We are a national postal operator. In our sorting centres, staff push loaded racks by hand, and we wish to replace this with low mobile robots that drive under a rack, jack it up, turn it and carry it.

1. Carry 1,500 kg, with its centre up to 600 mm above the robot's top and up to 150 mm off the middle in any direction.
2. Suit our racks: 1,200 x 1,200 mm, 1,100 mm clear between legs on every side, underside 340 mm above the floor, resting on two bearers 750 mm apart. Every foot must clear the floor by 15 mm. Raising takes 10 s at most.
3. Work in aisles 1,400 mm wide that have corners and blind ends, at 0.8 m/s or more when laden.
4. Turn a raised rack to any heading without moving off, a quarter turn within 5 s.
5. Cope with 2% slopes and 4 mm steps at floor joints, indoors, in dust, at 5 to 40 °C.
6. Share aisles with people under ISO 3691-4. Stop within 0.7 m from full speed, laden. The load must not sink if power fails.
7. Provide 1,500 W of traction power from 51.2 V batteries, and four hours' mixed work between charges. Charging is possible both unattended and by hand.
8. Read the code labels on our floors and under the middle of each rack.
9. Weigh no more than 450 kg empty, for our workshop lifts.
10. Use wear parts of published standard sizes, because we tender spares separately. Our own fitters must be able to service the robot with hand tools.
11. We expect to order about 200 a year, at no more than 25,000 euros each.

---

**What the racks and aisles demand**

1. *Load cases.* The rack weighs 14.7 kN. With about 390 kg of robot, the wheels carry 18.5 kN. At 150 mm off the middle, the rack adds a moment of 14.7 × 0.15 = 2.2 kNm.

2. *Envelope: 1,252 × 952 × 315 mm over the bumper.* This leaves 25 mm under the rack and 74 mm beside each leg line. The bumper's corners reach 748 mm from the centre. The inner corners of the legs lie at √(550² + 550²) = 778 mm, so a raised rack can turn round the robot with 30 mm to spare.

**Moving where nothing can turn**

3. *Two steered drive wheels on one diagonal, two twin casters on the other.* Two fixed wheels steered by their speed difference would be cheaper. That robot must turn to change direction, and its 1,496 mm circle does not fit a 1,400 mm aisle. Four steered wheels would double the drive motors against the price aim.

4. *Traction.* Each 750 W servo gives 2.4 Nm × 25 × 0.9 = 54 Nm, or 720 N at a 75 mm radius. With 2% assumed rolling resistance and a 2% slope, the need is 0.04 × 18.5 kN = 740 N against 1,440 N. The hub reducer's own bearings carry the wheel, so the motor shaft carries only torque.

5. *Steering.* A wheel turned at standstill needs about 0.6 × 8.1 kN × 20 mm = 97 Nm. A 200 W servo through 400:1 gives 190 Nm. A four-point slewing ring carries the fork and leaves a 100 mm bore for the traction cable.

**Keeping four stations on the floor**

6. *Two rocking axles, both sprung.* Rigid mountings would leave a wheel hanging at a floor step. Each axle joins one drive wheel and one caster, and rocks on two 20 mm pins. Four die springs at 335 mm give 4 × 140 N/mm × 0.335² = 63 kNm a radian, so both axles share the rack's moment.

7. *Pins in 42CrMo4.* An axle takes about 12 kN with the rack towards its end, and the springs can add 4 kN. That is 8 kN a pin at a 12 mm lever, or about 123 MPa. The drive wheel's peak pull can add about a third.

**Lifting in a low body**

8. *Four 25 × 5 ball screws, one chain, one 400 W servo.* Four separate servos would need three more motors and control to stay level; a chain keeps the screws in step, and the price aim settles it. The motor gives 1.27 Nm × 25 × 2π / 5 mm × 0.7 = 28 kN. Rack and lifted parts need about 16.5 kN. Sliding screws at 30% efficiency would hold themselves, but would give only 12 kN.

9. *The cost of ball screws.* They run back, so the motor's brake holds the load through the chain. The chain pulls about 0.48 kN (14.6 Nm at a 30.5 mm radius), against a breaking load of 17.8 kN. A sensor stops the robot if the chain is slack or gone, but nothing else holds the load then, and a raised rack drops 35 mm onto its feet. Lift trucks hang their loads on chains with a fivefold margin; this chain has 17.8 / 0.48 = 37, so no further brake is called for.

10. *Carrier of 15.88 mm S355 on four gimbals.* The carrier bends under load. Crossed ridges let it tilt while bending the screws very little. Four chromed 25 mm posts take side loads. Each runs in two ISO 4379 bushes, 25 × 28 × 20, pressed into a steel holder with grease between them. A bush in one piece with its screwed flange would follow no standard of sizes.

**Turning the rack**

11. *A toothed slewing ring between carrier and top plate.* A rack of this size has an inertia near 410 kg·m² with its offset and the plate. The drive's 280 Nm brings it to 30°/s in about 0.8 s. No cable enters the turning plate, so it needs no slip ring.

12. *Top plate 1,200 × 900 × 12.7 mm, S355.* It reaches both bearers whichever way they lie. With 70% of the rack on one bearer, 10.3 kN acts 132 mm outside the ring joint. Over a 486 mm width alone, that is 104 MPa. Countersunk screws leave the top flush.

**Frame, covers and safety**

13. *Welded plate frame.* At 200 a year, tabbed laser-cut walls avoid casting tools and serve the price aim. A screwed middle deck closes the centre into a box after the chain is in.

14. *Aluminium where strength allows.* Deck, hood, middle deck and plate spacer are aluminium, which saves about 20 kg against the 450 kg limit. The skirt is 1.9 mm steel.

15. *Covers split on the diagonal.* Each half slides out over its corner, so the top plate stays on during service.

16. *Stops.* Two lidars on opposite corners, bumper strips and two stop buttons act through a safety relay. The drives ramp down at 0.85 m/s². Even down a 2% slope that needs about 2.0 kN, against 3.6 kN peak. Grip isn't shown: a drive wheel under 1.6 kN holds 0.6 × 1.6 = 0.96 kN, less than its half, before braking shifts load off it. How the two wheels share the braking has to be worked out.

17. *Energy and charging.* Two 51.2 V, 25 Ah packs hold 2,560 Wh. They are fed by contacts at the front and by a hand socket.

**Making**

- Frame, axles and forks: S355, laser-cut and MIG-welded. Bearing, post and ring seats are milled after welding, because weld shrinkage would move them. The frame's seats lie close to its walls and need a long, slim tool holder.
- Carrier: laser-cut, milled from both sides; its seats stay bare.
- Skirt, its recess trays and gear guard: DC01 sheet, laser-cut, bent or rolled, and welded.
- Deck and hood: 5052 sheet, which bends without cracking.
- Guide posts, bush holders, pivot pins, jack housings and bearing seats: turned. Pinions: C45, hobbed and hardened.
- Bus links and charging contacts: copper.

**Bought parts**

- Servos, reducers, slewing rings, drive wheels, casters and electrics.
- 7204 bearings, 08B chain, ISO 10243 springs, ISO 4379 guide bushes and DIN 69051 nuts: standard sizes that can be tendered again.

**Cables**

- Each traction cable rises through its steering ring into a loose coil; 0.85 m takes the ±95°.
- The lift's four leads hang in slack loops, bent at 7.5 diameters.
- Still runs pass through grommets and two ducts.

**Assembly and service**

1. Weld, machine and coat the frame; fit ducts and chain guides.
2. Fit tensioner, lift motor, posts, jacks and chain, then the middle deck.
3. Lower each axle onto its springs and pin it; raise its wheel module from below.
4. Lay the gimbals on the nuts; lower the carrier; add guard, ring and pinion.
5. Fit the power tray, corner posts, skirt and bumper, then the control units from above.
6. Screw on the top plate; slide in the covers.
7. Raise the battery packs from below into blind-mate sockets.

With the lift up, the grease nipples are reached over the frame's sides. Changing a pack needs the robot on stands; in return, no battery lead is handled.

**Check against the brief**

- Payload 1,500 kg: wheel loads are estimated at up to 8.1 kN at rest on a drive wheel rated for 9.3. Braking adds about 1.5 × 0.85 × 0.98 / (2 × 0.8) = 0.8 kN lengthwise and, over the 0.5 m between an axle's wheels, 1.2 kN sideways, which leaves nothing: a gentler ramp from a lower speed sideways, or stronger drive wheels, must be worked out with the balance beam, then tested.
- Rack fit: met, 315 mm under 340, and 952 mm between legs 1,100 mm apart.
- Foot clearance: 35 mm level. With the rack turned by 45°, a foot lies 849 mm out. There an estimated 1.3° lean takes 19 mm and leaves 16 mm, before plate, carrier and rack bend: hardly any margin, to be tested. Bending has under 1 mm to use up, so a miss is likely. The beam called for under steps takes out the springs' share of the lean, 2.2 / (2 × 63) = 0.0175 radian or 15 mm, and leaves 31 less its own bending.
- Raising: met, about 6 s for 60 mm, of 10 s allowed.
- Aisles: met, 1,252 mm in 1,400. Speed: the drives give 0.94 m/s against 0.8. But ISO 3691-4 asks for 0.5 m beside a truck where people walk, and a rack leaves 100 mm a side: the zoning and speed it allows there are a question to the buyer.
- Quarter turn: met by calculation, about 4 s of 5.
- Dust and 5 to 40 °C: to be tested.
- Slope: met by calculation. Steps: a 4 mm step tilts an axle by 0.46° of its 1.08°, which is enough with a centred load; climbing it from rest is narrowly missed by calculation with the rack off the middle. A caster under 7.7 kN needs 0.43 × 7.7 = 3.3 kN, plus 0.4 kN of rolling resistance, against 3.6 kN peak: larger caster wheels or stronger drives have to be worked out, then tested. With the rack 150 mm to one side, the lean uses up that travel: missed there. This is the main weak spot. A balance beam between the axles must take the springs' place, so that one rocks only as far as the other rocks back: the body then hardly leans, and a step takes no load off a wheel. Room for it along a girder, its stiffness, the pins' load and the grip of a lightly loaded drive wheel have to be worked out.
- Stopping: 0.94² / (2 × 0.85) = 0.52 m plus reaction time, for which the 0.7 m leaves 0.19 s; to be tested, as is ISO 3691-4.
- Load held without power: by brake and chain; to be tested.
- Traction 1,500 W at 51.2 V: met, 2 × 750 W. Four hours: about six, if 80% of the 2,560 Wh is used at an assumed average of 330 W; to be tested.
- Charging by dock and by hand: met.
- Code labels: one camera faces down and one up on the centre line. The upper lens passes only 45 mm under a rack's label, so its reading is to be tested.
- Mass: specified at 340 kg. Summing the groups gives nearer 390; met either way, to be weighed.
- Standard wear parts: met for chain, jack bearings, die springs and guide bushes. The ball screws are standard, but need their ends machined and flanges tapped to order. Missed for slewing rings, hub reducers and drive wheels, which follow no common standard of sizes. A question to the buyer: may these three be tendered to our drawings of their fixing dimensions? Open for the casters, whose sizes must be checked against ISO 22883. Missed for the pivot bushes too: their 30 mm outside and 40 mm flange are no sizes of ISO 4379. Its flanged bushes for a 20 mm pin must take their place, with the bosses bored to suit and a way in for grease.
- Service with hand tools: to be tested.
- Price: not costed; that must be done against the 25,000 euros before release. The single lift motor, the two drive modules and the laser-cut frame serve it.

I have yet to put the balance beam and the standard pivot bushes into the model below. Both hold up its release, as do the climbing of steps, the braking, the casters' sizes, the costing, and the buyer's answers on the aisles' zoning and on the three wear parts without a standard.

design.py (build123d, millimetres) builds the pieces and their assembly, and ends with product, the parts list, where each made piece names the folder of its shop programs. Its other words: bodies: what moves as one, the first standing still; joins: how the copies of a body hold; joints: a tree, each at 0 in the pose drawn; stops: copies that meet at the end of a range; couples: gears, screws, belts and cables; rolls: how it runs on the floor; springs: their two ends; cables: drawn only; order: each copy with the way it comes from, and how far; show: about six seconds of the product at work; along: threaded on before the wire is fixed; carries: the load of its use; yearly: how many are made in a year; spec: the ratings, loads, sizes and flows of such a product; drives: what moves each axis; tools: tool points with their payload. Part 1 of 5:

FILE: design.py
"""Rotary jacking mobile robot for 1,500 kg: two sprung rocking axles, each with a steered drive wheel and a twin caster;
four chain-driven ball screws under a lift carrier, and a top plate on a toothed slewing ring."""

import math
from functools import cache

from build123d import *


# Stock thicknesses
THIN, LIGHT, SHEET, STRIP = 1.21, 1.52, 1.9, 3.04
PLATE_5, PLATE_6, PLATE_10, PLATE_13, PLATE_16, PLATE_19 = 4.76, 6.35, 9.53, 12.7, 15.88, 19.05

# Screws by thread size
PITCH = {3: 0.5, 4: 0.7, 5: 0.8, 6: 1, 8: 1.25, 10: 1.5, 12: 1.75}
CLEAR = {3: 3.4, 4: 4.5, 5: 5.5, 6: 6.6, 8: 9, 10: 11, 12: 13.5}
CAP_HEAD = {3: 5.5, 4: 7, 5: 8.5, 6: 10, 8: 13, 10: 16, 12: 18}  # ISO 4762
BUTTON_HEAD = {3: 5.7, 4: 7.6, 5: 9.5, 6: 10.5, 8: 14}  # ISO 7380
SUNK_HEAD = 2.24  # ISO 10642, times the thread size
CLINCH_HOLE, STANDOFF_HOLE, LAMP_STANDOFF, IO_STANDOFF = 5.4, 4.2, 8, 12
LEAD_IN, THICK_BEND = 0.5, 1.25
EDGE_BREAK = 0.3  # on cut edges that a hand meets


def circle_of(radius, count, start=0, about=(0, 0)):
    """Points evenly spaced on a bolt circle."""
    turns = [math.radians(start + 360 * k / count) for k in range(count)]
    return [(about[0] + radius * math.cos(a), about[1] + radius * math.sin(a)) for a in turns]


def corners_of(x, y, about=(0, 0)):
    """The four corners of a rectangle, anticlockwise."""
    return [(about[0] + i * x, about[1] + j * y) for i, j in ((1, 1), (-1, 1), (-1, -1), (1, -1))]


def at_both_ends(points):
    """The points, and the same again half a turn round the robot's axis."""
    return [*points, *((-x, -y) for x, y in points)]


# Body
LENGTH, WIDTH, CORNER = 1200, 900, 70
FLOOR_GAP, DECK_TOP, HOOD_TOP, ROBOT_TOP = 25, 215, 294, 315
BASE, SKIRT_PLAY = PLATE_5, 2.5  # the skirt hangs round the base plate, whose edge takes a knock off it
BASE_TOP, BASE_IN = FLOOR_GAP + BASE, SHEET + SKIRT_PLAY
SKIRT_TOP = DECK_TOP - SHEET
HOOD_LENGTH, HOOD_WIDTH, HOOD_SEAT, SEAM_GAP = 1040, 750, 4, 0.1
HOOD_GAP, HOOD_STRIP, HOOD_STRIP_R = 1, (300, 30), 440  # hood and deck part on the diagonal through the lidars
LEDGE, LEDGE_END, LEDGE_RELIEF, DECK_SCREW_IN, DECK_SCREW_PITCH = 24, 20, 2, 13.5, 160
SKIRT_SEAM_X, SKIRT_SEAM_Y = -400, -240  # welded and ground, on the far faces
SKIRT_SCREW_X, SKIRT_SCREW_Z = 315, 84
LIGHT_Z, LIGHT_HIGH, LIGHT_WRAP, LENS, LENS_PLAY = 153, 24, 118, 3, 0.2
RAIL_Z, RAIL_HIGH, RAIL_DEEP, RAIL_WALL, RAIL_GAP = 40, 24, 7, 1.6, 1
BUMPER_OUT, BUMPER_HIGH, BUMPER_GROOVE, BUMPER_SQUEEZE = 26, 26, (3, 10), 1
LEAD_X, LEAD_HOLE = -20, 7  # where each switch strip's lead passes rail and skirt

# The skirt's faces: x runs to the right as one faces each, y is the height, z points outward
FACES = {
    "right": Plane((0, -WIDTH / 2, 0), (1, 0, 0), (0, -1, 0)),
    "front": Plane((LENGTH / 2, 0, 0), (0, 1, 0), (1, 0, 0)),
    "left": Plane((0, WIDTH / 2, 0), (-1, 0, 0), (0, 1, 0)),
    "rear": Plane((-LENGTH / 2, 0, 0), (0, -1, 0), (-1, 0, 0)),
}
LONG_FACES = ("right", "left")
DECK_SCREWS = {face: [k * DECK_SCREW_PITCH for k in (range(-3, 4) if face in LONG_FACES else range(-2, 3))] for face in FACES}
RAIL_SCREWS = {face: (-440, -40, 40, 440) if face in LONG_FACES else (-190, 190) for face in FACES}

# Controls and fittings
CONTROL_Z, RECESS_HIGH = 169, 42
STOP_X, STOP_WIDE, STOP_DEEP, STOP_PITCH = -343, 112, 11, 35
BUTTON_X, BUTTON_WIDE, BUTTON_DEEP, BUTTON_PITCH = -171, 146, 7, 27
SCREEN_X, SCREEN_Z, SCREEN_TILT, SCREEN_DEEP = 13, 138, 10, 19
SCREEN_WIDE, SCREEN_HIGH, SCREEN_RIM, SCREEN_ROOM = 146, 101, 10, 6
SCREEN_GLASS, SCREEN_BACK, SCREEN_HOLES = (130, 73, 2), (116, 72, 26), corners_of(66, 43)
STOP_HOLES = [(k * STOP_PITCH, 0) for k in (-1, 0, 1)]
BUTTON_HOLES = [(k * BUTTON_PITCH, 0) for k in range(-2, 3)]
PANEL_HOLE = {19: 19.2, 22: 22.3, 30: 30.5}  # IEC 60947-5-1 for 22 and 30
SONAR_Y, SONAR_Z = 111, 152
COVER_Z, COVER_SIZE, COVER_SCREW, COVER_RECESS = 138, (62, 58, PLATE_10), 24, (30, 5)
CHARGE_Z, CHARGE_BLOCK, CHARGE_SCREW, CHARGE_HOLE = 100, (140, 46, PLATE_10), 62, 24
CONTACT_X, CONTACT_SIZE, CONTACT_SUNK = 28, (44, 30, PLATE_5), 3
SLEEVE_D, SLEEVE_HEAD, SLEEVE_PLAY, CABLE_LUG, CONTACT_WASHER = 10, (15, 8), 0.1, (12, 1.5, 26), (6.4, 12, 1.6)  # the lug: across, thick, reach
DOOR_X, DOOR_Z, DOOR_WINDOW, DOOR, DOOR_HOLES = 14, 121, (552, 114), (588, 126), corners_of(285, 28, (0, 12))
CHARGE_SOCKET_AT, TOW_AT, TOW_HOLE = (-375, 105), (-120, 75), 32
LIDAR_IN, LIDAR_BODY, LIDAR_HEAD, LIDAR_Z, LIDAR_SHOULDER, LIDAR_TOP = 54, 52, 38, 178, 219, 254
LIDAR_HOLES = [(-18, 8), (18, 8)]
LIDAR_SOCKET, LIDAR_SOCKET_Z, LIDAR_SOCKETS = (26, 13, 16), 4, [(38, -4), (-38, -9), (-38, 5)]  # data, safety outputs, field selection

# Corner post behind each lens
POST_IN, POST_WIDE, POST_TOP_WIDE, POST_FOOT, POST_SHELF = 78, 96, 64, 30, 60
POST_HOLES = [(-38, 19), (38, 19)]
LIDAR_OUT = (POST_IN - LIDAR_IN) * math.sqrt(2)
LAMP_BOARD, LAMP_HOLES, LAMP_BOARD_Z, LAMP_SOCKET, BOARD = (60, 40), [(-25, -8), (25, -8)], 146, (0, -13), 1.6

# Wheel stations
WHEEL_X, WHEEL_Y, WHEEL_D, WHEEL_WIDE, TYRE = 400, 250, 150, 80, 12
STEER_RANGE = 95
SWEEP, SWEEP_WIDE, SWEEP_PAST, WHEEL_ROOM, CASTER_ROOM = 187, 350, 66, 106, 108
CASTER_HIGH, CASTER_PLATE, CASTER_HOLES = 140, (140, 110, 10), corners_of(52.5, 40)
CASTER_RACE = CASTER_HIGH - CASTER_PLATE[2] - 10
CASTER_WHEEL, CASTER_TREAD, CASTER_TRAIL, CASTER_BLADE, CASTER_AXLE = 100, 42, 40, 18, 20

# Welded frame
GIRDER_Y, GIRDER_END, GIRDER_TOP, CROSS_X = 360, 510, 208, 205
TOWER_X, TOWER_TOP = 285, 260
WALL, TAB, TAB_PLAY, WINDOW_R = PLATE_5, 40, 0.6, 16
BAY_X, RIB_Y, RIB_TOP = CROSS_X + WALL, 186, 80
BRIDGE_IN, BRIDGE_OUT, BRIDGE_Z, BRIDGE_TOP, BRIDGE_CROWN = 95, 97, 192, 290, 100  # their faces, from the axle's middle
BRIDGE_XS = (WHEEL_X - BRIDGE_IN - PLATE_6, WHEEL_X + BRIDGE_OUT)
BRIDGE_HOLES = [(-290, 228, 34), (-215, 232, 44), (130, 238, 48), (205, 234, 42), (290, 228, 34)]  # y, z, diameter
BAY_WALL_YS, BAY_WALL_END, BAY_WALL_ROOT, BAY_WALL_TOP, BAY_WALL_POST, GUSSET_X = (55, -135 - WALL), 582, 130, 172, 90, 273
TOW_LUG, JACKING_PAD, JACKING_PADS = (44, 66), (60, 70), corners_of(460, 390)
MIDDLE_Z, MIDDLE_PLAY, MOTOR_ROOM, JACK_ROOM, GUIDE_ROOM = 136, 2.5, (100, -126, 135), 66, 30  # the motor's room: from x, from y, to y
MIDDLE_TOP = MIDDLE_Z + STRIP
DECK_LUG, DECK_LUG_HOLE, CROSS_LUGS, GIRDER_LUGS = (30, 26), 15, (-330, -165, 165, 330), (-155, 155)
GIRDER_TABS, CROSS_TABS, WALL_TABS, RIB_TABS = (-470, -130, 130, 470), (-300, -20, 110), (250, 480), (-60, 60)
GIRDER_WINDOWS = [(side * x, 100, length, 60) for side in (-1, 1) for x, length in ((100, 130), (258, 64), (400, 160))] + [(WHEEL_X, 195, 140, 70)]  # x, z, length, height
CROSS_WINDOWS = [(side * 275, 85, 110, 70) for side in (-1, 1)] + [(15, 85, 56, 70)]
BAY_WALL_WINDOWS = [(255, 78, 50, 50), (350, 99, 90, 92), (465, 99, 90, 92)]
GROMMET, GROMMET_WALL, GROMMET_Z = (80, 38), 2, 178
GIRDER_GROMMETS, CROSS_GROMMETS = (-WHEEL_X, -255, -150, 0, 150, 255), (-300, 0, 165)
DUCT_X, DUCT_FOOT, DUCT_Z, DUCT_TOP, DUCT_END, DUCT_STRIP, DUCT_HOLES = 270, 135, 155, 188, 356, 230, [(y, 143) for y in (-240, 0, 240)]
HATCH_AT, HATCH_WINDOW, HATCH, HATCH_HOLES = (-115, 0), (110, 320), (138, 348), [(-62, -140), (-62, 0), (-62, 140), (62, 140), (62, 0), (136, -140)]
HATCH_BAY_AT, HATCH_BAY_WINDOW, HATCH_BAY = (65, -116), (128, 88), (156, 102)  # under the draw screw
SKIRT_TAB, SKIRT_TAB_HOLE = (30, 66, 36), 26  # wide, high, foot
SET_PLAY = 0.8  # in screw holes of the welded frame
CLAMP, CLAMP_BORE, CLAMP_PITCH, DECK_CLAMPS = (14, 32, 20), 8.2, 18, [(-120, 75), (-110, 150)]
SLACK_Z, CAMERA_SLACK_X = 158, 45  # the lift's leads swing out this high over the floor, and the rack camera's this far aside

# Axles
# Both rock against equal springs, 63 kNm a radian each, so that they share an off-centre load's moment and still follow the floor.
# Under a centred 1,500 kg a drive wheel takes 4.9 kN and a caster 4.3. With that load 0.6 m over the plate, anywhere within 150 mm of the middle,
# and the casters trailing any way, a drive wheel takes 1.6 to 8.1 kN at rest (it needs 1.33 to brake, and bears 9.3), a caster 1.2 to 7.7; the body leans 1.3 degrees
ROCK_Z, CHEEK_IN, CHEEK_ENDS, CHEEK_TOPS, CHEEK_CROWN, CHEEK_STEP, CHEEK_CHIN = 225, 82, (-356, 335), (225, 280, 215), 90, (-310, -185, -150), 195
CHEEK_HOLE = (-250, 196, 50)  # y, z, diameter
BOSS_D, BOSS_OUT, BOSS_LONG, PRESS = 44, 88, 15, 0.04
PIN_D, PIN_PLAY, PIN_SEAT, PIN_FLANGE, PIN_HOLES = 20, 0.05, 25, (54, 6), circle_of(20, 4, 45)
PIVOT_BUSH, PIVOT_FLANGE, END_PLAY = 30, (40, 5), 0.1
PIN_SHOULDER = BOSS_OUT + PIVOT_FLANGE[1] + END_PLAY  # the inner pin locates the axle; on the outer one it floats
PIN_TIP = BOSS_OUT - BOSS_LONG - END_PLAY
SPRING_D, SPRING_BORE, SPRING_FREE, SPRING_FITTED, SPRING_RATE = 39, 20.5, 64, 56, 140  # ISO 10243, 40 x 64, medium load; N/mm
SPRING_XS, SPRING_Y, SPRING_TRAVEL, SPRING_BIAS = (-58, 58), -335, 7.5, 1  # the bar rides so far below the springs' middle: 0.3 kN more on each drive wheel
SPRING_FLANGE, SPRING_STEM, SPRING_NECK, SPRING_GUIDE_BORE = (40, 4), 19.5, 13, 8.5
SPRING_SEAT_WIDE, SPRING_BAR_WIDE, SPRING_BAR_HOLE, BRIDGE_TAIL = 46, 42, 15, (-308, 134, -280)  # the tail: y and z of its toe, y of its root
SPRING_SEAT_TOP = CASTER_HIGH + PLATE_10
SPRING_BAR_Z = SPRING_SEAT_TOP + SPRING_FLANGE[1] + SPRING_FITTED - SPRING_BIAS
SPRING_TOP = SPRING_SEAT_TOP + 2 * (SPRING_FLANGE[1] + SPRING_FITTED) + PLATE_10
ROCK = [math.degrees(math.atan((side * SPRING_TRAVEL - SPRING_BIAS) / (SPRING_STEM / 2 - LEAD_IN - SPRING_Y))) for side in (-1, 1)]
DRIVE_DECK_ENDS, SHELF_END, SHELF_WINDOWS, AXLE_DRIVE_Y = (-166, 85), -192, [(0, 0, 110, 110), (0, -135, 100, 60)], -140

# Drive module
AXLE_Z = WHEEL_D / 2
FORK_Z, FORK_D = WHEEL_D + 3, 192
SEAT_DEEP, SEAT_PLAY, RACE_GAP = 1.5, 0.05, 0.2  # each slewing ring is centred by a milled recess or spigot
FORK_TOP = FORK_Z + PLATE_10
STEER_RING_Z, STEER_RING_HIGH, STEER_RACE = FORK_TOP - SEAT_DEEP, 24, 20
STEER_MODULE, STEER_TEETH, STEER_PINION_TEETH = 2.5, 80, 20
STEER_RING_BORE, STEER_RACEWAY = 100, 146
STEER_BALLS = (STEER_RACEWAY, 10, STEER_RING_HIGH / 2)
STEER_PINION_AT = (0, -STEER_MODULE * (STEER_TEETH + STEER_PINION_TEETH) / 2)
STEER_OUTER_HOLES, STEER_INNER_HOLES = circle_of(85, 6), circle_of(60, 6)
STEER_SEAT = STEER_RACEWAY - RACE_GAP + SEAT_PLAY
DRIVE_DECK_Z = STEER_RING_Z + STEER_RING_HIGH - SEAT_DEEP
DRIVE_DECK_TOP = DRIVE_DECK_Z + PLATE_13
STOP_R, STOP_ANGLE, COLLAR_R, COLLAR_END, COLLAR_LOW, COLLAR_HIGH = 36, 13, 43, 155, 20, 36  # angles from +y, to either side
COLLAR_EAR = STEER_RANGE + STOP_ANGLE
NIP_EDGE, NIP_BACK, NIP_HALF, NIP_BRIM, NIP_DEEP, NIP_HOLES = -105, -162, 36, 56, 37, [(-48, -135), (48, -135)]
LEG_IN, LEG_WIDE, LEG_BELOW, LEG_NOTCH = WHEEL_WIDE / 2 + 2, 136, 53, 17
TRACTION_D, CABLE_SLOT, CABLE_SLOT_Y, CABLE_KNEE, SQUEEZE = 12, (22, 36), -44, 75, 0.3  # from its knee the cable climbs at 45 degrees to the steering axis
COIL_R, COIL_BEND, COIL_TURNS, COIL_CLAMP, COIL_CLAMP_Y, COIL_BORE_AT, COIL_SCREW_X = 64, 38, 1.25, (34, 14, 28), -70, (7, 16), -8
HUB_D, HUB_RATIO, HUB_OUTPUT, HUB_SPIGOT, HUB_THREAD, HUB_HOLES = 106, 25, 90, 9.5, 16, circle_of(45, 4, 15) + circle_of(45, 4, -15)
HUB_SPLIT, HUB_PILOT, WHEEL_WEB, WHEEL_HOLES = 4.5, 40, (10, 20), circle_of(30, 6)
MOTOR_FACE = LEG_IN + PLATE_13
MOTOR_SQUARE, MOTOR_PILOT, MOTOR_SHAFT, MOTOR_HOLES = 80, 70, 19, circle_of(45, 4, 45)  # the standard flange of a 750 W servo
MOTOR_FLANGE, MOTOR_LONG, MOTOR_CAP, MOTOR_SHAFT_LONG, MOTOR_PLUG = 8, 105, (66, 20), 35, (40, 50)
PLUG_Z = AXLE_Z + MOTOR_PLUG[1] + 2

# Right-angle gear motors
GEARBOX, GEARBOX_HIGH, GEARBOX_PILOT, GEARBOX_HOLES = 72, 64, 50, circle_of(35, 4, 45)
SERVO, SERVO_NECK, SERVO_200, SERVO_400 = 60, 18, 78, 130  # the 400 W servo has a brake
SHAFT, SHAFT_PLAY, SHAFT_SHOULDER, KEY, KEY_DEPTH = 20, 0.01, 28, 6, 12.8  # DIN 6885 key and keyway
END_WASHER, END_THREAD, BACKLASH, PILOT_PLAY = 32, (8, 16), 0.2, 0.3

# Top plate and turntable
PLATE_Z, PLATE_CORNER, PLATE_OPENING, PLATE_HOLES, PLATE_HOLE_D = ROBOT_TOP - PLATE_13, 60, 220, corners_of(540, 378), 14
RING_HOLES, CENTRE_HOLES = circle_of(225, 12), circle_of(125, 12)
CENTRE_D, CAMERA_WINDOW, SPACER = 276, 70, (410, 486)
RING_HIGH, RING_RACE, RING_RACEWAY, RING_BORE, RING_NECK, RING_FLANGE, RING_FACE = 56, 45.5, 414, 304, 374, 12, 36
RING_BALLS = (RING_RACEWAY, 20, RING_HIGH / 2)
TURN_MODULE, TURN_TEETH, TURN_PINION_TEETH, TURN_PINION_WIDE = 4, 126, 21, 40
TURN_PINION_AT = (0, -TURN_MODULE * (TURN_TEETH + TURN_PINION_TEETH) / 2)
RING_INNER_HOLES, HOME_AT = circle_of(166, 12, 15), circle_of(230, 1, 75)[0]
SPACER_Z = PLATE_Z - PLATE_19
RING_Z, RING_SEAT = SPACER_Z - RING_HIGH, (RING_BORE - 4, RING_RACEWAY - 2 * RACE_GAP + 2 * SEAT_PLAY)
CARRIER_TOP = RING_Z + SEAT_DEEP
CARRIER_Z = CARRIER_TOP - PLATE_16
TURN_PINION_Z = SPACER_Z - RING_RACE - 2
GUARD_R, GUARD_NOSE, GUARD_TOP, GUARD_PLAY, GUARD_LUG = 259, 52, 298, 7, (24, 20)
GUARD_SLANT = math.degrees(math.acos((GUARD_R - GUARD_NOSE) / -TURN_PINION_AT[1]))
GREASE_HOLE, GREASE_HOLE_AT, RING_PORT_AT, RING_PORT = 8, (12, 28), (0, 194), (4, 16)  # in the guard: from its nose, and up

# Lift
STROKE, OVERRUN = 60, 2
CROSS_TOP = CARRIER_Z - OVERRUN
JACK_X, JACK_Y, SCREW_D, SCREW_LEAD, SCREW_TOP = 150, 245, 25, 5, 282
JACKS, GUIDES = corners_of(JACK_X, JACK_Y), corners_of(90, 318)
NUT_D, NUT_FLANGE, NUT_LONG, NUT_CIRCLE = 40, (62, 10), 51, 51  # DIN 69051 nut, 25 x 5
NUT_HOLES, GIMBAL_HOLES = circle_of(NUT_CIRCLE / 2, 4, 45), circle_of(NUT_CIRCLE / 2, 2)
GIMBAL_D, GIMBAL_RIDGE, GIMBAL_RELIEF, GIMBAL_HOLE, SCREW_ROOM = 66, 4, 0.8, 8.5, SCREW_D + 3
SHOULDER, SHOULDER_HEAD, SHOULDER_THREAD, SHOULDER_SEAT = (8, 20), (13, 5.5), (6, 11), (15, 8)  # ISO 7379, 8 x 20
NIPPLE_THREAD, NIPPLE_HEX, NIPPLE_NECK, NIPPLE_HEAD, BUSH_NIPPLE_Z = (6, 4), (7, 3), (4.5, 3), (6.5, 4), 25  # DIN 71412 A
BEARING_D, BEARING_WIDE, BEARING_LANDS, BEARING_BALL, SEAT_HIGH, LOCKNUT = 47, 14, (30, 37), 8, 13, (32, 9.5)  # 7204 B, and a KMK 4 locknut
SCREW_END = 10
HOUSING_D, HOUSING_FLANGE, HOUSING_LIP, HOUSING_HOLES = 60, (94, 10), (39, 5), circle_of(39, 4, 45)
CHAIN_PITCH, ROLLER, ROLLER_SEAT, CHAIN_INSIDE, CHAIN_PLATE = 12.7, 8.5, 4.33, 7.8, (11.8, 3)  # ISO 606, 08B-1
CHAIN_PIN, CHAIN_CLIP = (4.45, 17), 3.9  # the riveted pins, and what the connecting link adds on one side
SPROCKET_TEETH, SPROCKET_TIP, SPROCKET_FACE, SPROCKET_HUB, SPROCKET_LONG = 15, 66, 7.2, 34, 30
SEAT_ANGLE, FLANK_R, FLANK_SWEEP, TOOTH_RELIEF = 130, 20, 25, (5, 1.6)  # ISO 606 tooth gap; the sides' relief, high and deep
SPROCKET_R = CHAIN_PITCH / 2 / math.sin(math.pi / SPROCKET_TEETH)
PAD_SEAT, PAD_RIM, PAD_ARMS, PAD_BORE, PAD_PLUGS = 1.6, 4, (56, 36), 32, [(-25, 318), (25, 318)]
PAD_TOP = BASE_TOP + PLATE_6 - PAD_SEAT
BEARING_Z = PAD_TOP + SEAT_HIGH
SPROCKET_Z = BEARING_Z + 2 * BEARING_WIDE
CHAIN_Z = SPROCKET_Z + SPROCKET_LONG - SPROCKET_FACE / 2
LIFT_MOTOR_AT, IDLER_AT, IDLER_WIDE, IDLER_BEARING = (JACK_X, -60), (62, -60), 12, 24
BRACKET_TOP, BRACKET_WIDE, BRACKET_LOW, BRACKET_HOLES = 121.5, 90, 52, corners_of(32, 13, (0, 77))
TENSIONER, TENSIONER_HOLES, TENSIONER_TRAVEL, IDLER_POST = (40, 124, PLATE_16), [(0, -50), (0, 50)], 16, 25
DRAW_X, DRAW_Y, DRAW_LUG, DRAW_THREAD = 24, -88, (50, 20), (8, 26)
CHAIN_GUIDE, CHAIN_GUIDE_Y, CHAIN_GUIDE_HOLES, CHAIN_PLAY, CHAIN_GUIDE_THREAD = (130, 24), 135, [(-45, 0), (45, 0)], 0.2, (5, 14)
CHAIN_RIDGE, CHAIN_SENSOR_AT, SENSOR_GAP = (7.4, 2.5), (0, JACK_Y + SPROCKET_R), 2
SPOT_DEEP, NUT_SPOT, FLANGE_HOLE, COUNTERBORE, CARRIER_DOGS = 1, GIMBAL_D + 2, 7, (11, 6.5), corners_of(140, 180)
FLANGE_Z = CARRIER_Z + SPOT_DEEP
NUT_Z = FLANGE_Z - PLATE_13
GUIDE_D, GUIDE_PLAY, GUIDE_TOP = 25, 0.1, FLANGE_Z + STROKE + OVERRUN
FOOT_D, FOOT_HIGH, FOOT_FLANGE, FOOT_HOLES = 38, 45, (72, 10), circle_of(27, 4, 45)
BUSH_D, BUSH_LONG, BUSH_FLANGE, GUIDE_BUSH = 34, 50, (66, 10), (28, 20)  # the holder, and the ISO 4379 bush that sits in each of its ends
CARRIER_R, CARRIER_OUTLINE, CARRIER_WINDOW, CARRIER_BRIDGE = 216, [(165, 120), (190, 205), (190, 272), (120, 355), (-120, 355), (-190, 272), (-190, 205), (-165, 120)], 296, 50
CARRIER_POCKET = (0, 280, 96, 100)
SWITCH_Y, SWITCH_BRACKET, SWITCH_BRACKET_Z, SWITCH_SIZE, SWITCH_HOLES = 312, (44, 110), 172, (40, 12, 8), [(-14, 0), (-2, 0)]
DOG, DOG_AT, DOG_HOLES = (62, 16, PLATE_6), (159, SWITCH_Y - 12), [(-23, 0), (-7, 0)]
SWITCH_HEIGHTS, SWITCH_BRACKET_HOLES = (CARRIER_Z - DOG[2] - OVERRUN / 2, CARRIER_Z + STROKE + OVERRUN / 2), [(-13, 13), (13, 13)]
CAMERA, CAMERA_FLANGE, CAMERA_HOLES, CAMERA_LENS = (46, 46, 42), (78, 4), [(-31, 0), (31, 0)], (40, 18)
CAMERA_SOCKET, FLOOR_WINDOW, PANE, PANE_HOLES = (16, 14), (70, 90), (86, 126), corners_of(28, 54)

# Batteries and electrics
BATTERY, BATTERY_AT, BATTERY_GRIP, BATTERY_GRIP_Z = (305, 174, 150), (387.5, -40), (110, 28, 26), 110
PACK_PLUG, PACK_PLUG_AT, PACK_LEAD_IN, PACK_PLAY = (22, 48, 14), (-129.5, -48), 2.5, 0.2
PACK_SOCKET, PACK_SOCKET_Z, PACK_FLANGE, PACK_HOLES, TERMINAL_PITCH = (34, 60, 38), -12, (86, 4), [(0, -37), (0, 37)], 11  # heights from the bracket's shelf
PACK_SHELF_Z, PACK_BRACKET, PACK_BRACKET_HOLES = 189, (25, 88, 44), [(-30, 34), (30, 34)]  # the bracket: toe, width, height
BATTERY_WINDOW, BATTERY_INSERTS, INSERT_DEEP = (311, 180), corners_of(135, 66), 12
BATTERY_TRAY, BATTERY_TRAY_HOLES = (350, 196), corners_of(166, 66)
BAY_Y = GIRDER_Y + WALL + 6  # what stands in a side bay keeps clear of the girder's weld
PANEL_X, PANEL, PANEL_HOLES = -171, (200, 118, 32), [(-92, 22), (92, 22)]  # long, high, foot
TRAY_Z, TRAY, TRAY_HOLES = 100, (552, 110), corners_of(266, 45)
IO_BOARD, IO_AT, IO_HOLES = (160, 100), (0, 64), corners_of(75, 45) + corners_of(25, 45)
IO_SOCKETS = [(x, y) for y in (35, -35) for x in range(-60, 61, 15)]
IO_USES = [
    "controller", "button 5", "button 4", "button 3", "button 2", "button 1", "home sensor", "limit switch 2", "limit switch 1",
    "charge relay", "lamp 2", "lamp 3", "sonar 3", "sonar 4", "sonar 1", "sonar 2", "lamp 1", "lamp 4",
]
UNIT_FLANGE, UNIT_EAR, SOCKET_HIGH, SOCKET_Z, SHROUD = 4, 12, 8, 24, (62, 18)
UNITS = {  # length, width, height, and for each edge or face that has sockets their number, pitch, and the places of their rows if there are two
    "Servo drive": (134, 100, 46, {"top": (4, 20), "bottom": (7, 18)}),
    "Isolator": (80, 70, 58, {"top": (3, 26, 14, 40)}),
    "Fuse box": (80, 70, 44, {"top": (2, 30)}),
    "Contactor": (60, 70, 52, {"top": (3, 18)}),
    "Distribution block": (100, 70, 40, {"top": (6, 15)}),
    "Charge relay": (70, 70, 50, {"top": (4, 16, 14, 36)}),
    "Lift drive": (134, 38, 80, {"face": (5, 24, -9, 9)}),
    "Controller": (150, 38, 80, {"face": (7, 20, -9, 9)}),
    "Safety relay": (170, 38, 80, {"face": (11, 15, -9, 9)}),
    "Converter": (64, 32, 80, {"face": (4, 15, 0)}),
    "Radio": (50, 22, 64, {"face": (2, 20, 0)}),
}
POLE, POLE_Y, POLE_THREAD, POLE_BARRIER, POLE_GAP = (16, 16, 24), 12, (6, 12), (3, 38), 2  # the screw terminals of the main rail
LINK_PITCH = POLE[0] + POLE_GAP
MAIN_RAIL = ("Isolator", "Fuse box", "Contactor", "Distribution block")
POWER_TRAY = {"Charge relay": -225, "Isolator": -122}
for before, after in zip(MAIN_RAIL, MAIN_RAIL[1:]):
    POWER_TRAY[after] = POWER_TRAY[before] + (UNITS[before][0] + UNITS[after][0]) / 2 + POLE[0] + LINK_PITCH
# These stand on the base plate with screws and plugs upward, where nothing on the skirt hangs over them: x, and the side
BAY_UNITS = {"Converter": (-436, -1), "Safety relay": (197, -1), "Controller": (387, -1), "Radio": (443, 1), "Lift drive": (-395, 1)}


# ---------------------------------------------------------------- features that many pieces share

ON_FLOOR = (Align.CENTER, Align.CENTER, Align.MIN)


def holes(points, d, z=0, depth=None):
    """Holes along z: right through, or so deep from the face at z."""
    with Locations(*[(x, y, z) for x, y in points]):
        Hole(d / 2, depth)


def sunk_holes(points, size, face):
    """Clearance holes, countersunk from that plane."""
    with Locations(*[face * Pos(x, y) for x, y in points]):
        CounterSinkHole(CLEAR[size] / 2, SUNK_HEAD * size / 2, counter_sink_angle=90)


def blind_threads(points, size, depth, face):
    """Tapped holes in that plane, drilled three pitches deeper than the thread."""
    with Locations(*[face * Pos(x, y) for x, y in points]):
        Hole(size / 2, depth)
        Hole(round(size - PITCH[size] + 0.01, 1) / 2, depth + 3 * PITCH[size])


def outline_of(outside, inside=(), lead=LEAD_IN):
    """Half section of a round piece as (radius, z) points. outside and inside: (diameter, length) steps from z = 0 up. Outer corners are chamfered."""

    def steps(rows):
        z, points = 0, []
        for d, length in rows:
            points += [(d / 2, z), (d / 2, z + length)]
            z += length
        return points

    rising = steps(outside)
    corners = rising + steps(inside or [(0, rising[-1][1])])[::-1]
    points = []
    for before, here, after in zip(corners[-1:] + corners[:-1], corners, corners[1:] + corners[:1]):
        back, on = Vector(before) - Vector(here), Vector(after) - Vector(here)
        cut = min(lead, 0.4 * back.length, 0.4 * on.length)
        if cut and here[0] and on.cross(back).Z > 0:
            points += [tuple(Vector(here) + way.normalized() * cut)[:2] for way in (back, on)]
        else:
            points.append(here)
    return points


def section_of(outside, inside=(), lead=LEAD_IN, z=0):
    """That half section as a sketch to revolve about z."""
    with BuildSketch() as sketch:
        Polygon(*[(r, h + z) for r, h in outline_of(outside, inside, lead)], align=None)
    return Plane.XZ * sketch.sketch


def bent_strip(points, thickness, inside=1):
    """Edge view of sheet bent along a mid-line, with an inside radius of so many thicknesses."""
    with BuildSketch() as sketch:
        with BuildLine():
            line = FilletPolyline(*points, radius=(inside + 0.5) * thickness)
        add(Face(line.wire().offset_2d(thickness / 2, kind=Kind.INTERSECTION)), mode=Mode.ADD)
        for end, near in ((points[0], points[1]), (points[-1], points[-2])):
            way = (Vector(end) - Vector(near)).normalized()
            with Locations(Location(end, math.degrees(math.atan2(way.Y, way.X)))):
                Rectangle(thickness, 1.5 * thickness, align=(Align.MIN, Align.CENTER), mode=Mode.SUBTRACT)
    return sketch.sketch


def rounded_outline(points, radius):
    """A polygon with all corners rounded."""
    with BuildSketch() as sketch:
        Polygon(*points, align=None)
        fillet(sketch.vertices(), radius)
    return sketch.sketch


def toothed(module, teeth):
    """Outline of a 20 degree involute gear, with a tooth on +x."""
    pitch = module * teeth / 2
    base, tip, root = pitch * math.cos(math.radians(20)), pitch + module, pitch - 1.25 * module
    involute = lambda r: math.tan(math.acos(base / r)) - math.acos(base / r)
    half = lambda r: (math.pi * module / 2 - BACKLASH) / 2 / pitch + involute(pitch) - involute(max(r, base))
    start, edges = max(base, root), []
    for k in range(teeth):
        at = lambda r, turn: Vector(r, 0).rotate(Axis.Z, math.degrees(2 * math.pi * k / teeth + turn))
        for side in (-1, 1):
            edges.append(Edge.make_three_point_arc(*[at(r, side * half(r)) for r in (start, (start + tip) / 2, tip)]))
            if root < base:
                edges.append(Edge.make_line(at(root, side * half(root)), at(base, side * half(base))))
        edges.append(Edge.make_three_point_arc(at(tip, -half(tip)), at(tip, 0), at(tip, half(tip))))
        edges.append(Edge.make_three_point_arc(at(root, half(root)), at(root, math.pi / teeth), at(root, 2 * math.pi / teeth - half(root))))
    return Face(Wire(edges))


def sprocket_teeth():
    """Outline of an ISO 606 sprocket, with a roller seat on +x."""
    with BuildSketch() as sketch:
        with BuildSketch(mode=Mode.PRIVATE) as gap:
            with BuildLine():
                seat = CenterArc((SPROCKET_R, 0), ROLLER_SEAT, 180 - SEAT_ANGLE / 2, SEAT_ANGLE)
                flanks = [JernArc(seat @ end, side * (seat % end), FLANK_R, -side * FLANK_SWEEP) for end, side in ((0, -1), (1, 1))]
                Line(*[flank @ 1 for flank in flanks])
            make_face()
        Circle(SPROCKET_TIP / 2)
        with PolarLocations(0, SPROCKET_TEETH):
            add(gap.sketch, mode=Mode.SUBTRACT)
    return sketch.sketch


def ball_row(raceway, ball, z, groove=False):
    """A bearing's balls as one ring on its inner race, or their groove in its outer race"""
    with Locations((0, 0, z)):
        Torus(raceway / 2, ball / 2 + 0.1 * groove, mode=Mode.SUBTRACT if groove else Mode.ADD)


def keyway():
    """Keyway toward +x through a hub."""
    Box(KEY_DEPTH, KEY, 400, align=(Align.MIN, Align.CENTER, Align.CENTER), mode=Mode.SUBTRACT)


def key(z, length, d=SHAFT):
    """Parallel key on the +x side of a shaft, centred at z."""
    with BuildSketch(mode=Mode.PRIVATE) as shape:
        SlotOverall(length, KEY - 0.03, rotation=90)
    extrude(Plane.YZ * Pos(0, z, d / 4) * shape.sketch, amount=d / 4 + 2.5)


# ---------------------------------------------------------------- frame


def wall(points, tabs, windows, grommets=()):
    """Outline of an upright frame wall, x along it and y the height, with tabs that drop into the base plate."""
    with BuildSketch() as sketch:
        Polygon(*points, align=None)
        with Locations(*[(x, BASE_TOP) for x in tabs]):
            Rectangle(TAB, BASE - 1, align=(Align.CENTER, Align.MAX))
        for x, z, length, height in windows:
            with Locations((x, z)):
                RectangleRounded(length, height, WINDOW_R, mode=Mode.SUBTRACT)
        for x in grommets:
            with Locations((x, GROMMET_Z)):
                SlotOverall(*GROMMET, mode=Mode.SUBTRACT)
    return sketch.sketch


def around(centres, offsets):
    """A pattern of points repeated at several places."""
    return [(x + dx, y + dy) for x, y in centres for dx, dy in offsets]


def on_plane(place, points):
    """Where the points of a placed pattern lie, seen from above."""
    return [tuple((place * Pos(x, y)).position)[:2] for x, y in points]


ENDS = [Rot(0, 0, 0), Rot(0, 0, 180)]
DIAGONALS = [Pos(i * (LENGTH / 2 - POST_IN), j * (WIDTH / 2 - POST_IN), BASE_TOP) * Rot(0, 0, turn) for i, j, turn in ((-1, -1, 135), (1, 1, -45), (1, -1, -135), (-1, 1, 45))]
SKIRT_TAB_PLACES = [FACES[face].location * Pos(x, BASE_TOP, -SHEET) * Rot(-90, 0, 0) for face in LONG_FACES for x in (-SKIRT_SCREW_X, SKIRT_SCREW_X)]
SKIRT_TAB_HOLES = [point for tab in SKIRT_TAB_PLACES for point in on_plane(tab, [(0, SKIRT_TAB_HOLE)])]
DECK_LUG_PLACES = [end * lug for end in ENDS for lug in [Pos(CROSS_X, y) * Rot(0, 0, 90) for y in CROSS_LUGS] + [Pos(x, -GIRDER_Y) for x in GIRDER_LUGS]]
MIDDLE_HOLES = [point for lug in DECK_LUG_PLACES for point in on_plane(lug, [(0, DECK_LUG_HOLE)])]
FLOOR_CAMERA_HOLES = [(y, x) for x, y in CAMERA_HOLES]
BAY_PLACES = {name: Pos(x, side * (BAY_Y + UNITS[name][1] / 2), BASE_TOP) for name, (x, side) in BAY_UNITS.items()}
PANEL_PLACE = Pos(PANEL_X, -BAY_Y, BASE_TOP) * Rot(0, 0, 180)


def hatch_outline(main, bay):
    """The floor hatch or its window, with a bay that reaches the draw screw's head."""
    with BuildSketch() as sketch:
        RectangleRounded(*main, WINDOW_R)
        with Locations(HATCH_BAY_AT):
            RectangleRounded(*bay, WINDOW_R / 2)
    return sketch.sketch


def make_base_plate():
    with BuildPart() as plate:
        with BuildSketch():
            RectangleRounded(LENGTH - 2 * BASE_IN, WIDTH - 2 * BASE_IN, CORNER - BASE_IN)
            with BuildSketch(mode=Mode.PRIVATE) as station:
                with Locations((WHEEL_X, WHEEL_Y)):
                    Circle(SWEEP)
                with Locations((WHEEL_X, WHEEL_Y + SWEEP_PAST)):
                    Rectangle(SWEEP_WIDE, 2 * SWEEP, align=(Align.CENTER, Align.MAX), mode=Mode.INTERSECT)
                with Locations((WHEEL_X, WHEEL_Y)):
                    Circle(WHEEL_ROOM)
                with Locations((WHEEL_X, -WHEEL_Y)):
                    Circle(CASTER_ROOM)
                with Locations(BATTERY_AT):
                    RectangleRounded(*BATTERY_WINDOW, 6)
                for y, tabs in ((GIRDER_Y, GIRDER_TABS), (RIB_Y, RIB_TABS), *((y, WALL_TABS) for y in BAY_WALL_YS)):
                    with Locations(*[(x, y + WALL / 2) for x in tabs]):
                        Rectangle(TAB + TAB_PLAY, WALL + TAB_PLAY)
                with Locations(*[(CROSS_X + WALL / 2, y) for y in CROSS_TABS]):
                    Rectangle(WALL + TAB_PLAY, TAB + TAB_PLAY)
            with Locations(*ENDS):
                add(station.sketch, mode=Mode.SUBTRACT)
            with Locations((DRAW_X + WALL / 2, DRAW_Y)):
                Rectangle(WALL + TAB_PLAY, TAB + TAB_PLAY, mode=Mode.SUBTRACT)
            add(Pos(*HATCH_AT) * hatch_outline(HATCH_WINDOW, HATCH_BAY_WINDOW), mode=Mode.SUBTRACT)
            RectangleRounded(*FLOOR_WINDOW, 8, mode=Mode.SUBTRACT)
            with Locations(*around([IDLER_AT], TENSIONER_HOLES)):
                SlotCenterToCenter(TENSIONER_TRAVEL, CLEAR[6], mode=Mode.SUBTRACT)
            with Locations(*SKIRT_TAB_HOLES):
                SlotCenterToCenter(2 * SKIRT_PLAY, CLEAR[6] + SET_PLAY, rotation=90, mode=Mode.SUBTRACT)
        extrude(amount=BASE)
        holes(around(JACKS, HOUSING_HOLES) + around(GUIDES, FOOT_HOLES), CLEAR[6] + SET_PLAY)
        holes(GUIDES, CLEAR[8] + SET_PLAY)
        holes(at_both_ends(around([BATTERY_AT], BATTERY_TRAY_HOLES)) + [p for post in DIAGONALS for p in on_plane(post, POST_HOLES)], 6)
        holes(around([HATCH_AT], HATCH_HOLES) + PANE_HOLES + on_plane(PANEL_PLACE, PANEL_HOLES), 4)
        holes([point for name, place in BAY_PLACES.items() for point in on_plane(place, unit_holes(name))], 4)
    return plate.part


def make_lift_pad():
    """Welded on the base plate under two jacks and two guides. The seats of both pads are milled in one set-up of the welded frame:
    they square, level and centre all eight."""
    jacks, guides = JACKS[:2], GUIDES[:2]
    with BuildPart() as pad:
        with BuildSketch():
            for centres, d in ((jacks, HOUSING_FLANGE[0]), (guides, FOOT_FLANGE[0])):
                with Locations(*centres):
                    Circle(d / 2 + PAD_RIM)
            for a, b, width in (*((jack, guide, PAD_ARMS[0]) for jack, guide in zip(jacks, guides)), (*guides, PAD_ARMS[1])):
                SlotCenterPoint((Vector(a) + Vector(b)) / 2, b, width)
        extrude(amount=PLATE_6)
        holes(jacks, HOUSING_FLANGE[0] + SEAT_PLAY, PLATE_6, PAD_SEAT)
        holes(guides, FOOT_FLANGE[0] + SEAT_PLAY, PLATE_6, PAD_SEAT)
        holes(jacks, PAD_BORE)
        holes(around(jacks, HOUSING_HOLES) + around(guides, FOOT_HOLES), CLEAR[6] + SET_PLAY)
        holes(guides, CLEAR[8] + SET_PLAY)
        holes(PAD_PLUGS, CLEAR[8])
    return pad.part


def make_jacking_pad():
    """Under each girder's end, for a toe jack or a stand."""
    with BuildPart() as pad:
        with BuildSketch():
            RectangleRounded(*JACKING_PAD, 6)
        extrude(amount=PLATE_6)
    return pad.part


def make_tow_lug():
    """Takes an M12 eye bolt through a hole in the skirt; it stands on y = 0."""
    with BuildPart() as lug:
        Box(*TOW_LUG, PLATE_13, align=(Align.CENTER, Align.MIN, Align.MIN))
        holes([(0, TOW_AT[1] - BASE_TOP)], 12)
    return lug.part


def make_deck_lug():
    """Its edge at y = 0 is welded to a wall."""
    with BuildPart() as lug:
        Box(*DECK_LUG, PLATE_10, align=(Align.CENTER, Align.MIN, Align.MIN))
        holes([(0, DECK_LUG_HOLE)], 8)
    return lug.part


def make_middle_deck():
    """Closes the frame's middle into a box, which carries an off-centre load's twist to the axles. It goes on after the chain."""
    left, near, far = MOTOR_ROOM
    with BuildPart() as deck:
        with BuildSketch():
            RectangleRounded(2 * (CROSS_X - MIDDLE_PLAY), 2 * (GIRDER_Y - MIDDLE_PLAY), 10)
            with Locations((left, near)):
                RectangleRounded(CROSS_X, far - near, 2 * WINDOW_R, align=Align.MIN, mode=Mode.SUBTRACT)
        extrude(amount=STRIP)
        holes(JACKS, JACK_ROOM)
        holes(GUIDES, GUIDE_ROOM)
        holes(MIDDLE_HOLES, CLEAR[8] + SET_PLAY)
        holes([(0, 0)], CAMERA_SOCKET[0] + 2)
        holes([CHAIN_SENSOR_AT], PANEL_HOLE[30])
        holes(FLOOR_CAMERA_HOLES + DECK_CLAMPS, CLINCH_HOLE)
    return deck.part


def make_base_rib():
    """Keeps the base plate flat under the jacks; the chain runs over it."""
    with BuildPart() as rib:
        extrude(wall([(-CROSS_X, BASE_TOP), (CROSS_X, BASE_TOP), (CROSS_X, RIB_TOP), (-CROSS_X, RIB_TOP)], RIB_TABS, ()), amount=WALL)
    return rib.part


def make_hatch():
    """Shuts the window through which the chain is oiled and its draw screw is reached."""
    with BuildPart() as hatch:
        extrude(hatch_outline(HATCH, HATCH_BAY), amount=LIGHT)
        holes(HATCH_HOLES, CLEAR[4])
    return hatch.part


def make_floor_pane():
    """The floor camera looks through it; it keeps dust from lens and chain."""
    with BuildPart() as pane:
        with BuildSketch():
            RectangleRounded(*PANE, 8)
        extrude(amount=LENS)
        holes(PANE_HOLES, CLEAR[4])
    return pane.part


def make_girder():
    """Tapped for the power tray."""
    half = [(GIRDER_END, BASE_TOP), (GIRDER_END, TOWER_TOP), (TOWER_X, TOWER_TOP), (CROSS_X, GIRDER_TOP)]
    with BuildPart() as girder:
        extrude(wall(half + [(-x, z) for x, z in half[::-1]], GIRDER_TABS, GIRDER_WINDOWS, GIRDER_GROMMETS), amount=WALL)
        holes(around([(-DOOR_X, TRAY_Z)], TRAY_HOLES), 4)
    return girder.part


def make_cross_wall():
    with BuildPart() as cross:
        extrude(wall([(-GIRDER_Y, BASE_TOP), (GIRDER_Y, BASE_TOP), (GIRDER_Y, CROSS_TOP), (-GIRDER_Y, CROSS_TOP)], CROSS_TABS, CROSS_WINDOWS, CROSS_GROMMETS), amount=WALL)
        holes(around([(LIFT_MOTOR_AT[1], 0)], BRACKET_HOLES), CLEAR[6])
        holes(around([(-CHAIN_GUIDE_Y, CHAIN_Z), (CHAIN_GUIDE_Y, CHAIN_Z)], CHAIN_GUIDE_HOLES), CLEAR[5])
        holes(around([(SWITCH_Y, SWITCH_BRACKET_Z)], SWITCH_BRACKET_HOLES) + DUCT_HOLES, 4)
    return cross.part


def make_bridge():
    """Spans the girders beside an axle; its tail carries the spring seat. The pins' seats are reamed in line through both bridges of the welded frame."""
    half, pins, (toe, low, root) = [(GIRDER_Y, TOWER_TOP), (BRIDGE_CROWN, BRIDGE_TOP)], [(0, ROCK_Z)], BRIDGE_TAIL
    with BuildPart() as bridge:
        with BuildSketch():
            Polygon((GIRDER_Y, BRIDGE_Z), *half, *[(-y, z) for y, z in half[::-1]], (-GIRDER_Y, low), (toe, low), (root, BRIDGE_Z), align=None)
        extrude(amount=PLATE_6)
        holes(pins, PIN_SEAT)
        holes(around(pins, PIN_HOLES) + around([(BATTERY_AT[1] + PACK_PLUG_AT[1], PACK_SHELF_Z)], PACK_BRACKET_HOLES), 6)
        for y, z, d in BRIDGE_HOLES:
            holes([(y, z)], d)
    return bridge.part


def make_spring_seat():
    """Welded from below to a girder and both bridges; around the axle's middle."""
    with BuildPart() as seat:
        with Locations((-BRIDGE_IN, -GIRDER_Y, 0)):
            Box(BRIDGE_IN + BRIDGE_OUT, SPRING_SEAT_WIDE, PLATE_10, align=Align.MIN)
        holes([(x, SPRING_Y) for x in SPRING_XS], 8)
    return seat.part


def make_bay_wall():
    """One on each side of a battery pack. Its posts and gussets hold the two bridges against the wheels' pull."""
    inner, outer = BRIDGE_XS[0], BRIDGE_XS[1] + PLATE_6
    posts = [(WHEEL_X + side * BAY_WALL_POST, z) for side in (1, -1) for z in (BRIDGE_Z, BAY_WALL_TOP)[::side]]
    top = [(BAY_WALL_END, BASE_TOP + TOW_LUG[1]), (outer + 30, BAY_WALL_TOP), (outer, ROCK_Z + 10), (outer, BRIDGE_Z), *posts, (inner, BRIDGE_Z), (inner, TOWER_TOP), (GUSSET_X, BRIDGE_Z), (GUSSET_X, BAY_WALL_ROOT), (BAY_X, BAY_WALL_ROOT)]
    with BuildPart() as bay_wall:
        extrude(wall([(BAY_X, BASE_TOP), (BAY_WALL_END, BASE_TOP), *top], WALL_TABS, BAY_WALL_WINDOWS), amount=WALL)
    return bay_wall.part


DUCT_LINE = [(BAY_X + LIGHT / 2, DUCT_FOOT), (BAY_X + LIGHT / 2, DUCT_Z), (DUCT_X, DUCT_Z), (DUCT_X, DUCT_TOP)]
DUCT_GAP = (BAY_WALL_YS[1] + WALL, BAY_WALL_YS[0])

def make_cable_duct():
    """Runs from girder to girder behind a cross wall, below the carrier's lowest place; it is cut back where the pack comes up."""
    with BuildPart() as duct:
        extrude(Plane.XZ * bent_strip(DUCT_LINE, LIGHT), amount=DUCT_END, both=True)
        with Locations((DUCT_STRIP, DUCT_GAP[0], DUCT_FOOT)):
            Box(DUCT_X, DUCT_GAP[1] - DUCT_GAP[0], DUCT_TOP, align=Align.MIN, mode=Mode.SUBTRACT)
        with Locations(*[Plane.YZ.offset(BAY_X) * Pos(y, z) for y, z in DUCT_HOLES]):
            Hole(CLEAR[4] / 2, 2 * LIGHT)
    return duct.part


SKIRT_TAB_LINE = [(SKIRT_TAB[2], PLATE_6 / 2), (PLATE_6 / 2, PLATE_6 / 2), (PLATE_6 / 2, SKIRT_TAB[1])]


def make_skirt_tab():
    """Its back lies at y = 0. It comes down with the skirt, and is screwed to the base plate where it lands."""
    with BuildPart() as tab:
        extrude(Plane.YZ * bent_strip(SKIRT_TAB_LINE, PLATE_6, THICK_BEND), amount=SKIRT_TAB[0] / 2, both=True)
        with Locations(Plane.XZ * Pos(0, SKIRT_SCREW_Z - BASE_TOP)):
            Hole(3, 2 * PLATE_6)
        holes([(0, SKIRT_TAB_HOLE)], 6)
    return tab.part


def make_cable_clamp():
    """Bought; the cables run along x. Its two halves and their rubber lining are drawn as one block"""
    with BuildPart() as clamp:
        Box(*CLAMP, align=ON_FLOOR)
        with Locations(*[Plane.YZ * Pos(side * CLAMP_PITCH / 2, CLAMP[2] / 2) for side in (-1, 1)]):
            Hole(CLAMP_BORE / 2)
        Hole(CLEAR[4] / 2)
    return clamp.part


def make_grommet():
    with BuildPart() as grommet:
        for z, grow, length in ((-GROMMET_WALL, 4, GROMMET_WALL), (0, 0, WALL), (WALL, 4, GROMMET_WALL)):
            with BuildSketch(Plane.XY.offset(z)):
                SlotOverall(GROMMET[0] + grow, GROMMET[1] + grow)
                SlotOverall(GROMMET[0] - 2 * GROMMET_WALL, GROMMET[1] - 2 * GROMMET_WALL, mode=Mode.SUBTRACT)
            extrude(amount=length)
    return grommet.part


def make_caster_plate():
    """Bought caster, fixed part; the floor is z = 0."""
    with BuildPart() as plate:
        with BuildSketch(Plane.XY.offset(CASTER_HIGH)):
            RectangleRounded(*CASTER_PLATE[:2], 12)
        extrude(amount=-CASTER_PLATE[2])
        revolve(section_of([(60, 4), (40, 3), (88, 10)], z=CASTER_RACE - 7, lead=0))
        holes(CASTER_HOLES, CLEAR[10])
    return plate.part


def make_caster_fork():
    with BuildPart() as fork:
        revolve(section_of([(96, 12)], z=CASTER_RACE - 12, lead=2))
        revolve(section_of([(60.2, 4.2), (40.2, 3)], z=CASTER_RACE - 7.1, lead=0), mode=Mode.SUBTRACT)  # the king pin's seat
        with BuildSketch(Plane.XZ):
            with Locations((-CASTER_TRAIL, CASTER_WHEEL / 2)):
                Circle(20)
            with Locations((0, CASTER_RACE - 10)):
                Rectangle(80, 4)
            make_hull()
        extrude(amount=CASTER_BLADE / 2, both=True)
        with Locations(Plane.XZ * Pos(-CASTER_TRAIL, CASTER_WHEEL / 2)):
            Cylinder(CASTER_AXLE / 2, CASTER_BLADE + 2 * CASTER_TREAD + 1)
            for side in (-1, 1):
                with Locations((0, 0, side * (CASTER_BLADE / 2 + CASTER_TREAD - 1.5))):
                    Cylinder(CASTER_AXLE / 2 + 6, 4)
    return fork.part


def make_caster_wheel():
    with BuildPart() as wheel:
        revolve(section_of([(CASTER_WHEEL, CASTER_TREAD)], [(CASTER_AXLE + 0.1, CASTER_TREAD - 4), (70, 4)], lead=2))
    return wheel.part


# ---------------------------------------------------------------- covers


def ledge_end(face):
    return DECK_SCREWS[face][-1] + LEDGE_END


def skirt_windows(face):
    """The openings of one face as (x, z, width, height)."""
    stop = (STOP_X, CONTROL_Z, STOP_WIDE, RECESS_HIGH)
    screen = (SCREEN_X, SCREEN_Z, SCREEN_WIDE + SCREEN_ROOM, (SCREEN_HIGH + SCREEN_ROOM) / math.cos(math.radians(SCREEN_TILT)))
    return {"right": [stop, (BUTTON_X, CONTROL_Z, BUTTON_WIDE, RECESS_HIGH), screen], "left": [stop, (DOOR_X, DOOR_Z, *DOOR_WINDOW)]}.get(face, [])


def skirt_holes(face):
    """The round holes of one face as (x, z, diameter)."""
    found = [(x, RAIL_Z, CLINCH_HOLE) for x in RAIL_SCREWS[face]]
    if face == "left":
        found += [(DOOR_X + x, DOOR_Z + z, CLINCH_HOLE) for x, z in DOOR_HOLES] + [(*CHARGE_SOCKET_AT, PANEL_HOLE[30])]
    if face in LONG_FACES:
        return found + [(LEAD_X, RAIL_Z, LEAD_HOLE)] + [(side * SKIRT_SCREW_X, SKIRT_SCREW_Z, CLEAR[6]) for side in (-1, 1)]
    found += [(side * SONAR_Y, SONAR_Z, PANEL_HOLE[30]) for side in (-1, 1)]
    if face == "rear":
        return found + [(0, COVER_Z, PANEL_HOLE[22])] + [(side * COVER_SCREW, COVER_Z, CLINCH_HOLE) for side in (-1, 1)]
    return found + [(*TOW_AT, TOW_HOLE)] + [(side * x, CHARGE_Z, d) for side in (-1, 1) for x, d in ((CHARGE_SCREW, CLINCH_HOLE), (CONTACT_X, CHARGE_HOLE))]


DECK_HOLES = [tuple(FACES[face].from_local_coords((x, 0, -DECK_SCREW_IN)))[:2] for face in FACES for x in DECK_SCREWS[face]]


@cache
def whole_skirt():
    """The skirt all round, with a ledge for the deck along each face. Its cut edges are brushed by hand before it is bent; the break is drawn where it lies open."""
    with BuildPart() as skirt:
        with BuildSketch(Plane.XY.offset(FLOOR_GAP)):
            RectangleRounded(LENGTH, WIDTH, CORNER)
            RectangleRounded(LENGTH - 2 * SHEET, WIDTH - 2 * SHEET, CORNER - SHEET, mode=Mode.SUBTRACT)
        extrude(amount=SKIRT_TOP - FLOOR_GAP)
        chamfer(skirt.faces().filter_by(Axis.Z).edges(), EDGE_BREAK)
        root = SKIRT_TOP - 2 * SHEET - LEDGE_RELIEF
        ledge = bent_strip([(SHEET / 2, root), (SHEET / 2, SKIRT_TOP - SHEET / 2), (LEDGE, SKIRT_TOP - SHEET / 2)], SHEET)
        for face, plane in FACES.items():
            with Locations(plane * Pos(0, root)):
                Box(2 * (ledge_end(face) + LEDGE_RELIEF), LEDGE, LEDGE, align=(Align.CENTER, Align.MIN, Align.CENTER), mode=Mode.SUBTRACT)
            extrude(plane * Rot(0, 90, 0) * ledge, amount=ledge_end(face), both=True)
            for x, z, width, height in skirt_windows(face):
                with Locations(plane * Pos(x, z)):
                    Box(width, height, 4 * SHEET, mode=Mode.SUBTRACT)
                chamfer(skirt.edges(Select.LAST).group_by(Axis(plane.origin, plane.z_dir))[-1], EDGE_BREAK)
            for x, z, d in skirt_holes(face):
                with Locations(plane * Pos(x, z)):
                    Hole(d / 2, 2 * SHEET)
        chamfer(skirt.edges().filter_by(GeomType.CIRCLE).filter_by(lambda edge: math.isclose(2 * edge.radius, TOW_HOLE)), EDGE_BREAK)
        with Locations(*[(x, y, LIGHT_Z) for x, y in corners_of(LENGTH / 2, WIDTH / 2)]):
            Box(2 * LIGHT_WRAP, 2 * LIGHT_WRAP, LIGHT_HIGH, mode=Mode.SUBTRACT)
        holes(DECK_HOLES, CLINCH_HOLE, SKIRT_TOP, 2 * SHEET)
    return skirt.part


def skirt_length(mode):
    """One of the skirt's two lengths: what lies outside or inside the far corner's quarter."""
    with BuildPart() as skirt:
        add(whole_skirt())
        with Locations((SKIRT_SEAM_X, SKIRT_SEAM_Y, 0)):
            Box(LENGTH, WIDTH, ROBOT_TOP, align=Align.MIN, mode=mode)
    return skirt.part


def make_near_skirt():
    return skirt_length(Mode.SUBTRACT)


def make_far_skirt():
    return skirt_length(Mode.INTERSECT)


def make_side_door():
    """Shuts the power bay with its fuses; the isolator is turned and padlocked through the hole"""
    with BuildPart() as door:
        with BuildSketch():
            RectangleRounded(*DOOR, 6)
        extrude(amount=SHEET)
        holes([(POWER_TRAY["Isolator"], TRAY_Z - DOOR_Z)], SHROUD[0] - 4)
        holes(DOOR_HOLES, CLEAR[4])
    return door.part


def pan(length, width, depth, thickness):
    """A folded pan, open toward +z: inside sizes, with the floor's upper face at z = 0. Its walls meet at the corners, to be welded."""
    with BuildPart() as folded:
        for plane, across, along in ((Plane.XZ, length, width), (Plane.YZ, width, length)):
            half = (across + thickness) / 2
            extrude(plane * bent_strip([(-half, depth), (-half, -thickness / 2), (half, -thickness / 2), (half, depth)], thickness), amount=along / 2 - thickness, both=True)
            with BuildSketch(plane):
                with Locations((-half, thickness), (half, thickness)):
                    Rectangle(thickness, depth - thickness, align=(Align.CENTER, Align.MIN))
            extrude(amount=along / 2 - SEAM_GAP, both=True)
    return folded.part


def make_stop_tray():
    with BuildPart() as tray:
        add(pan(STOP_WIDE, RECESS_HIGH, STOP_DEEP, THIN))
        holes(STOP_HOLES, PANEL_HOLE[22])
    return tray.part


def make_button_tray():
    with BuildPart() as tray:
        add(pan(BUTTON_WIDE, RECESS_HIGH, BUTTON_DEEP, THIN))
        holes(BUTTON_HOLES, PANEL_HOLE[19])
    return tray.part


def screen_wall(y):
    """How high the screen tray's wall stands at y, to end on the skirt while the floor leans back."""
    return SCREEN_DEEP + y * math.tan(math.radians(SCREEN_TILT))
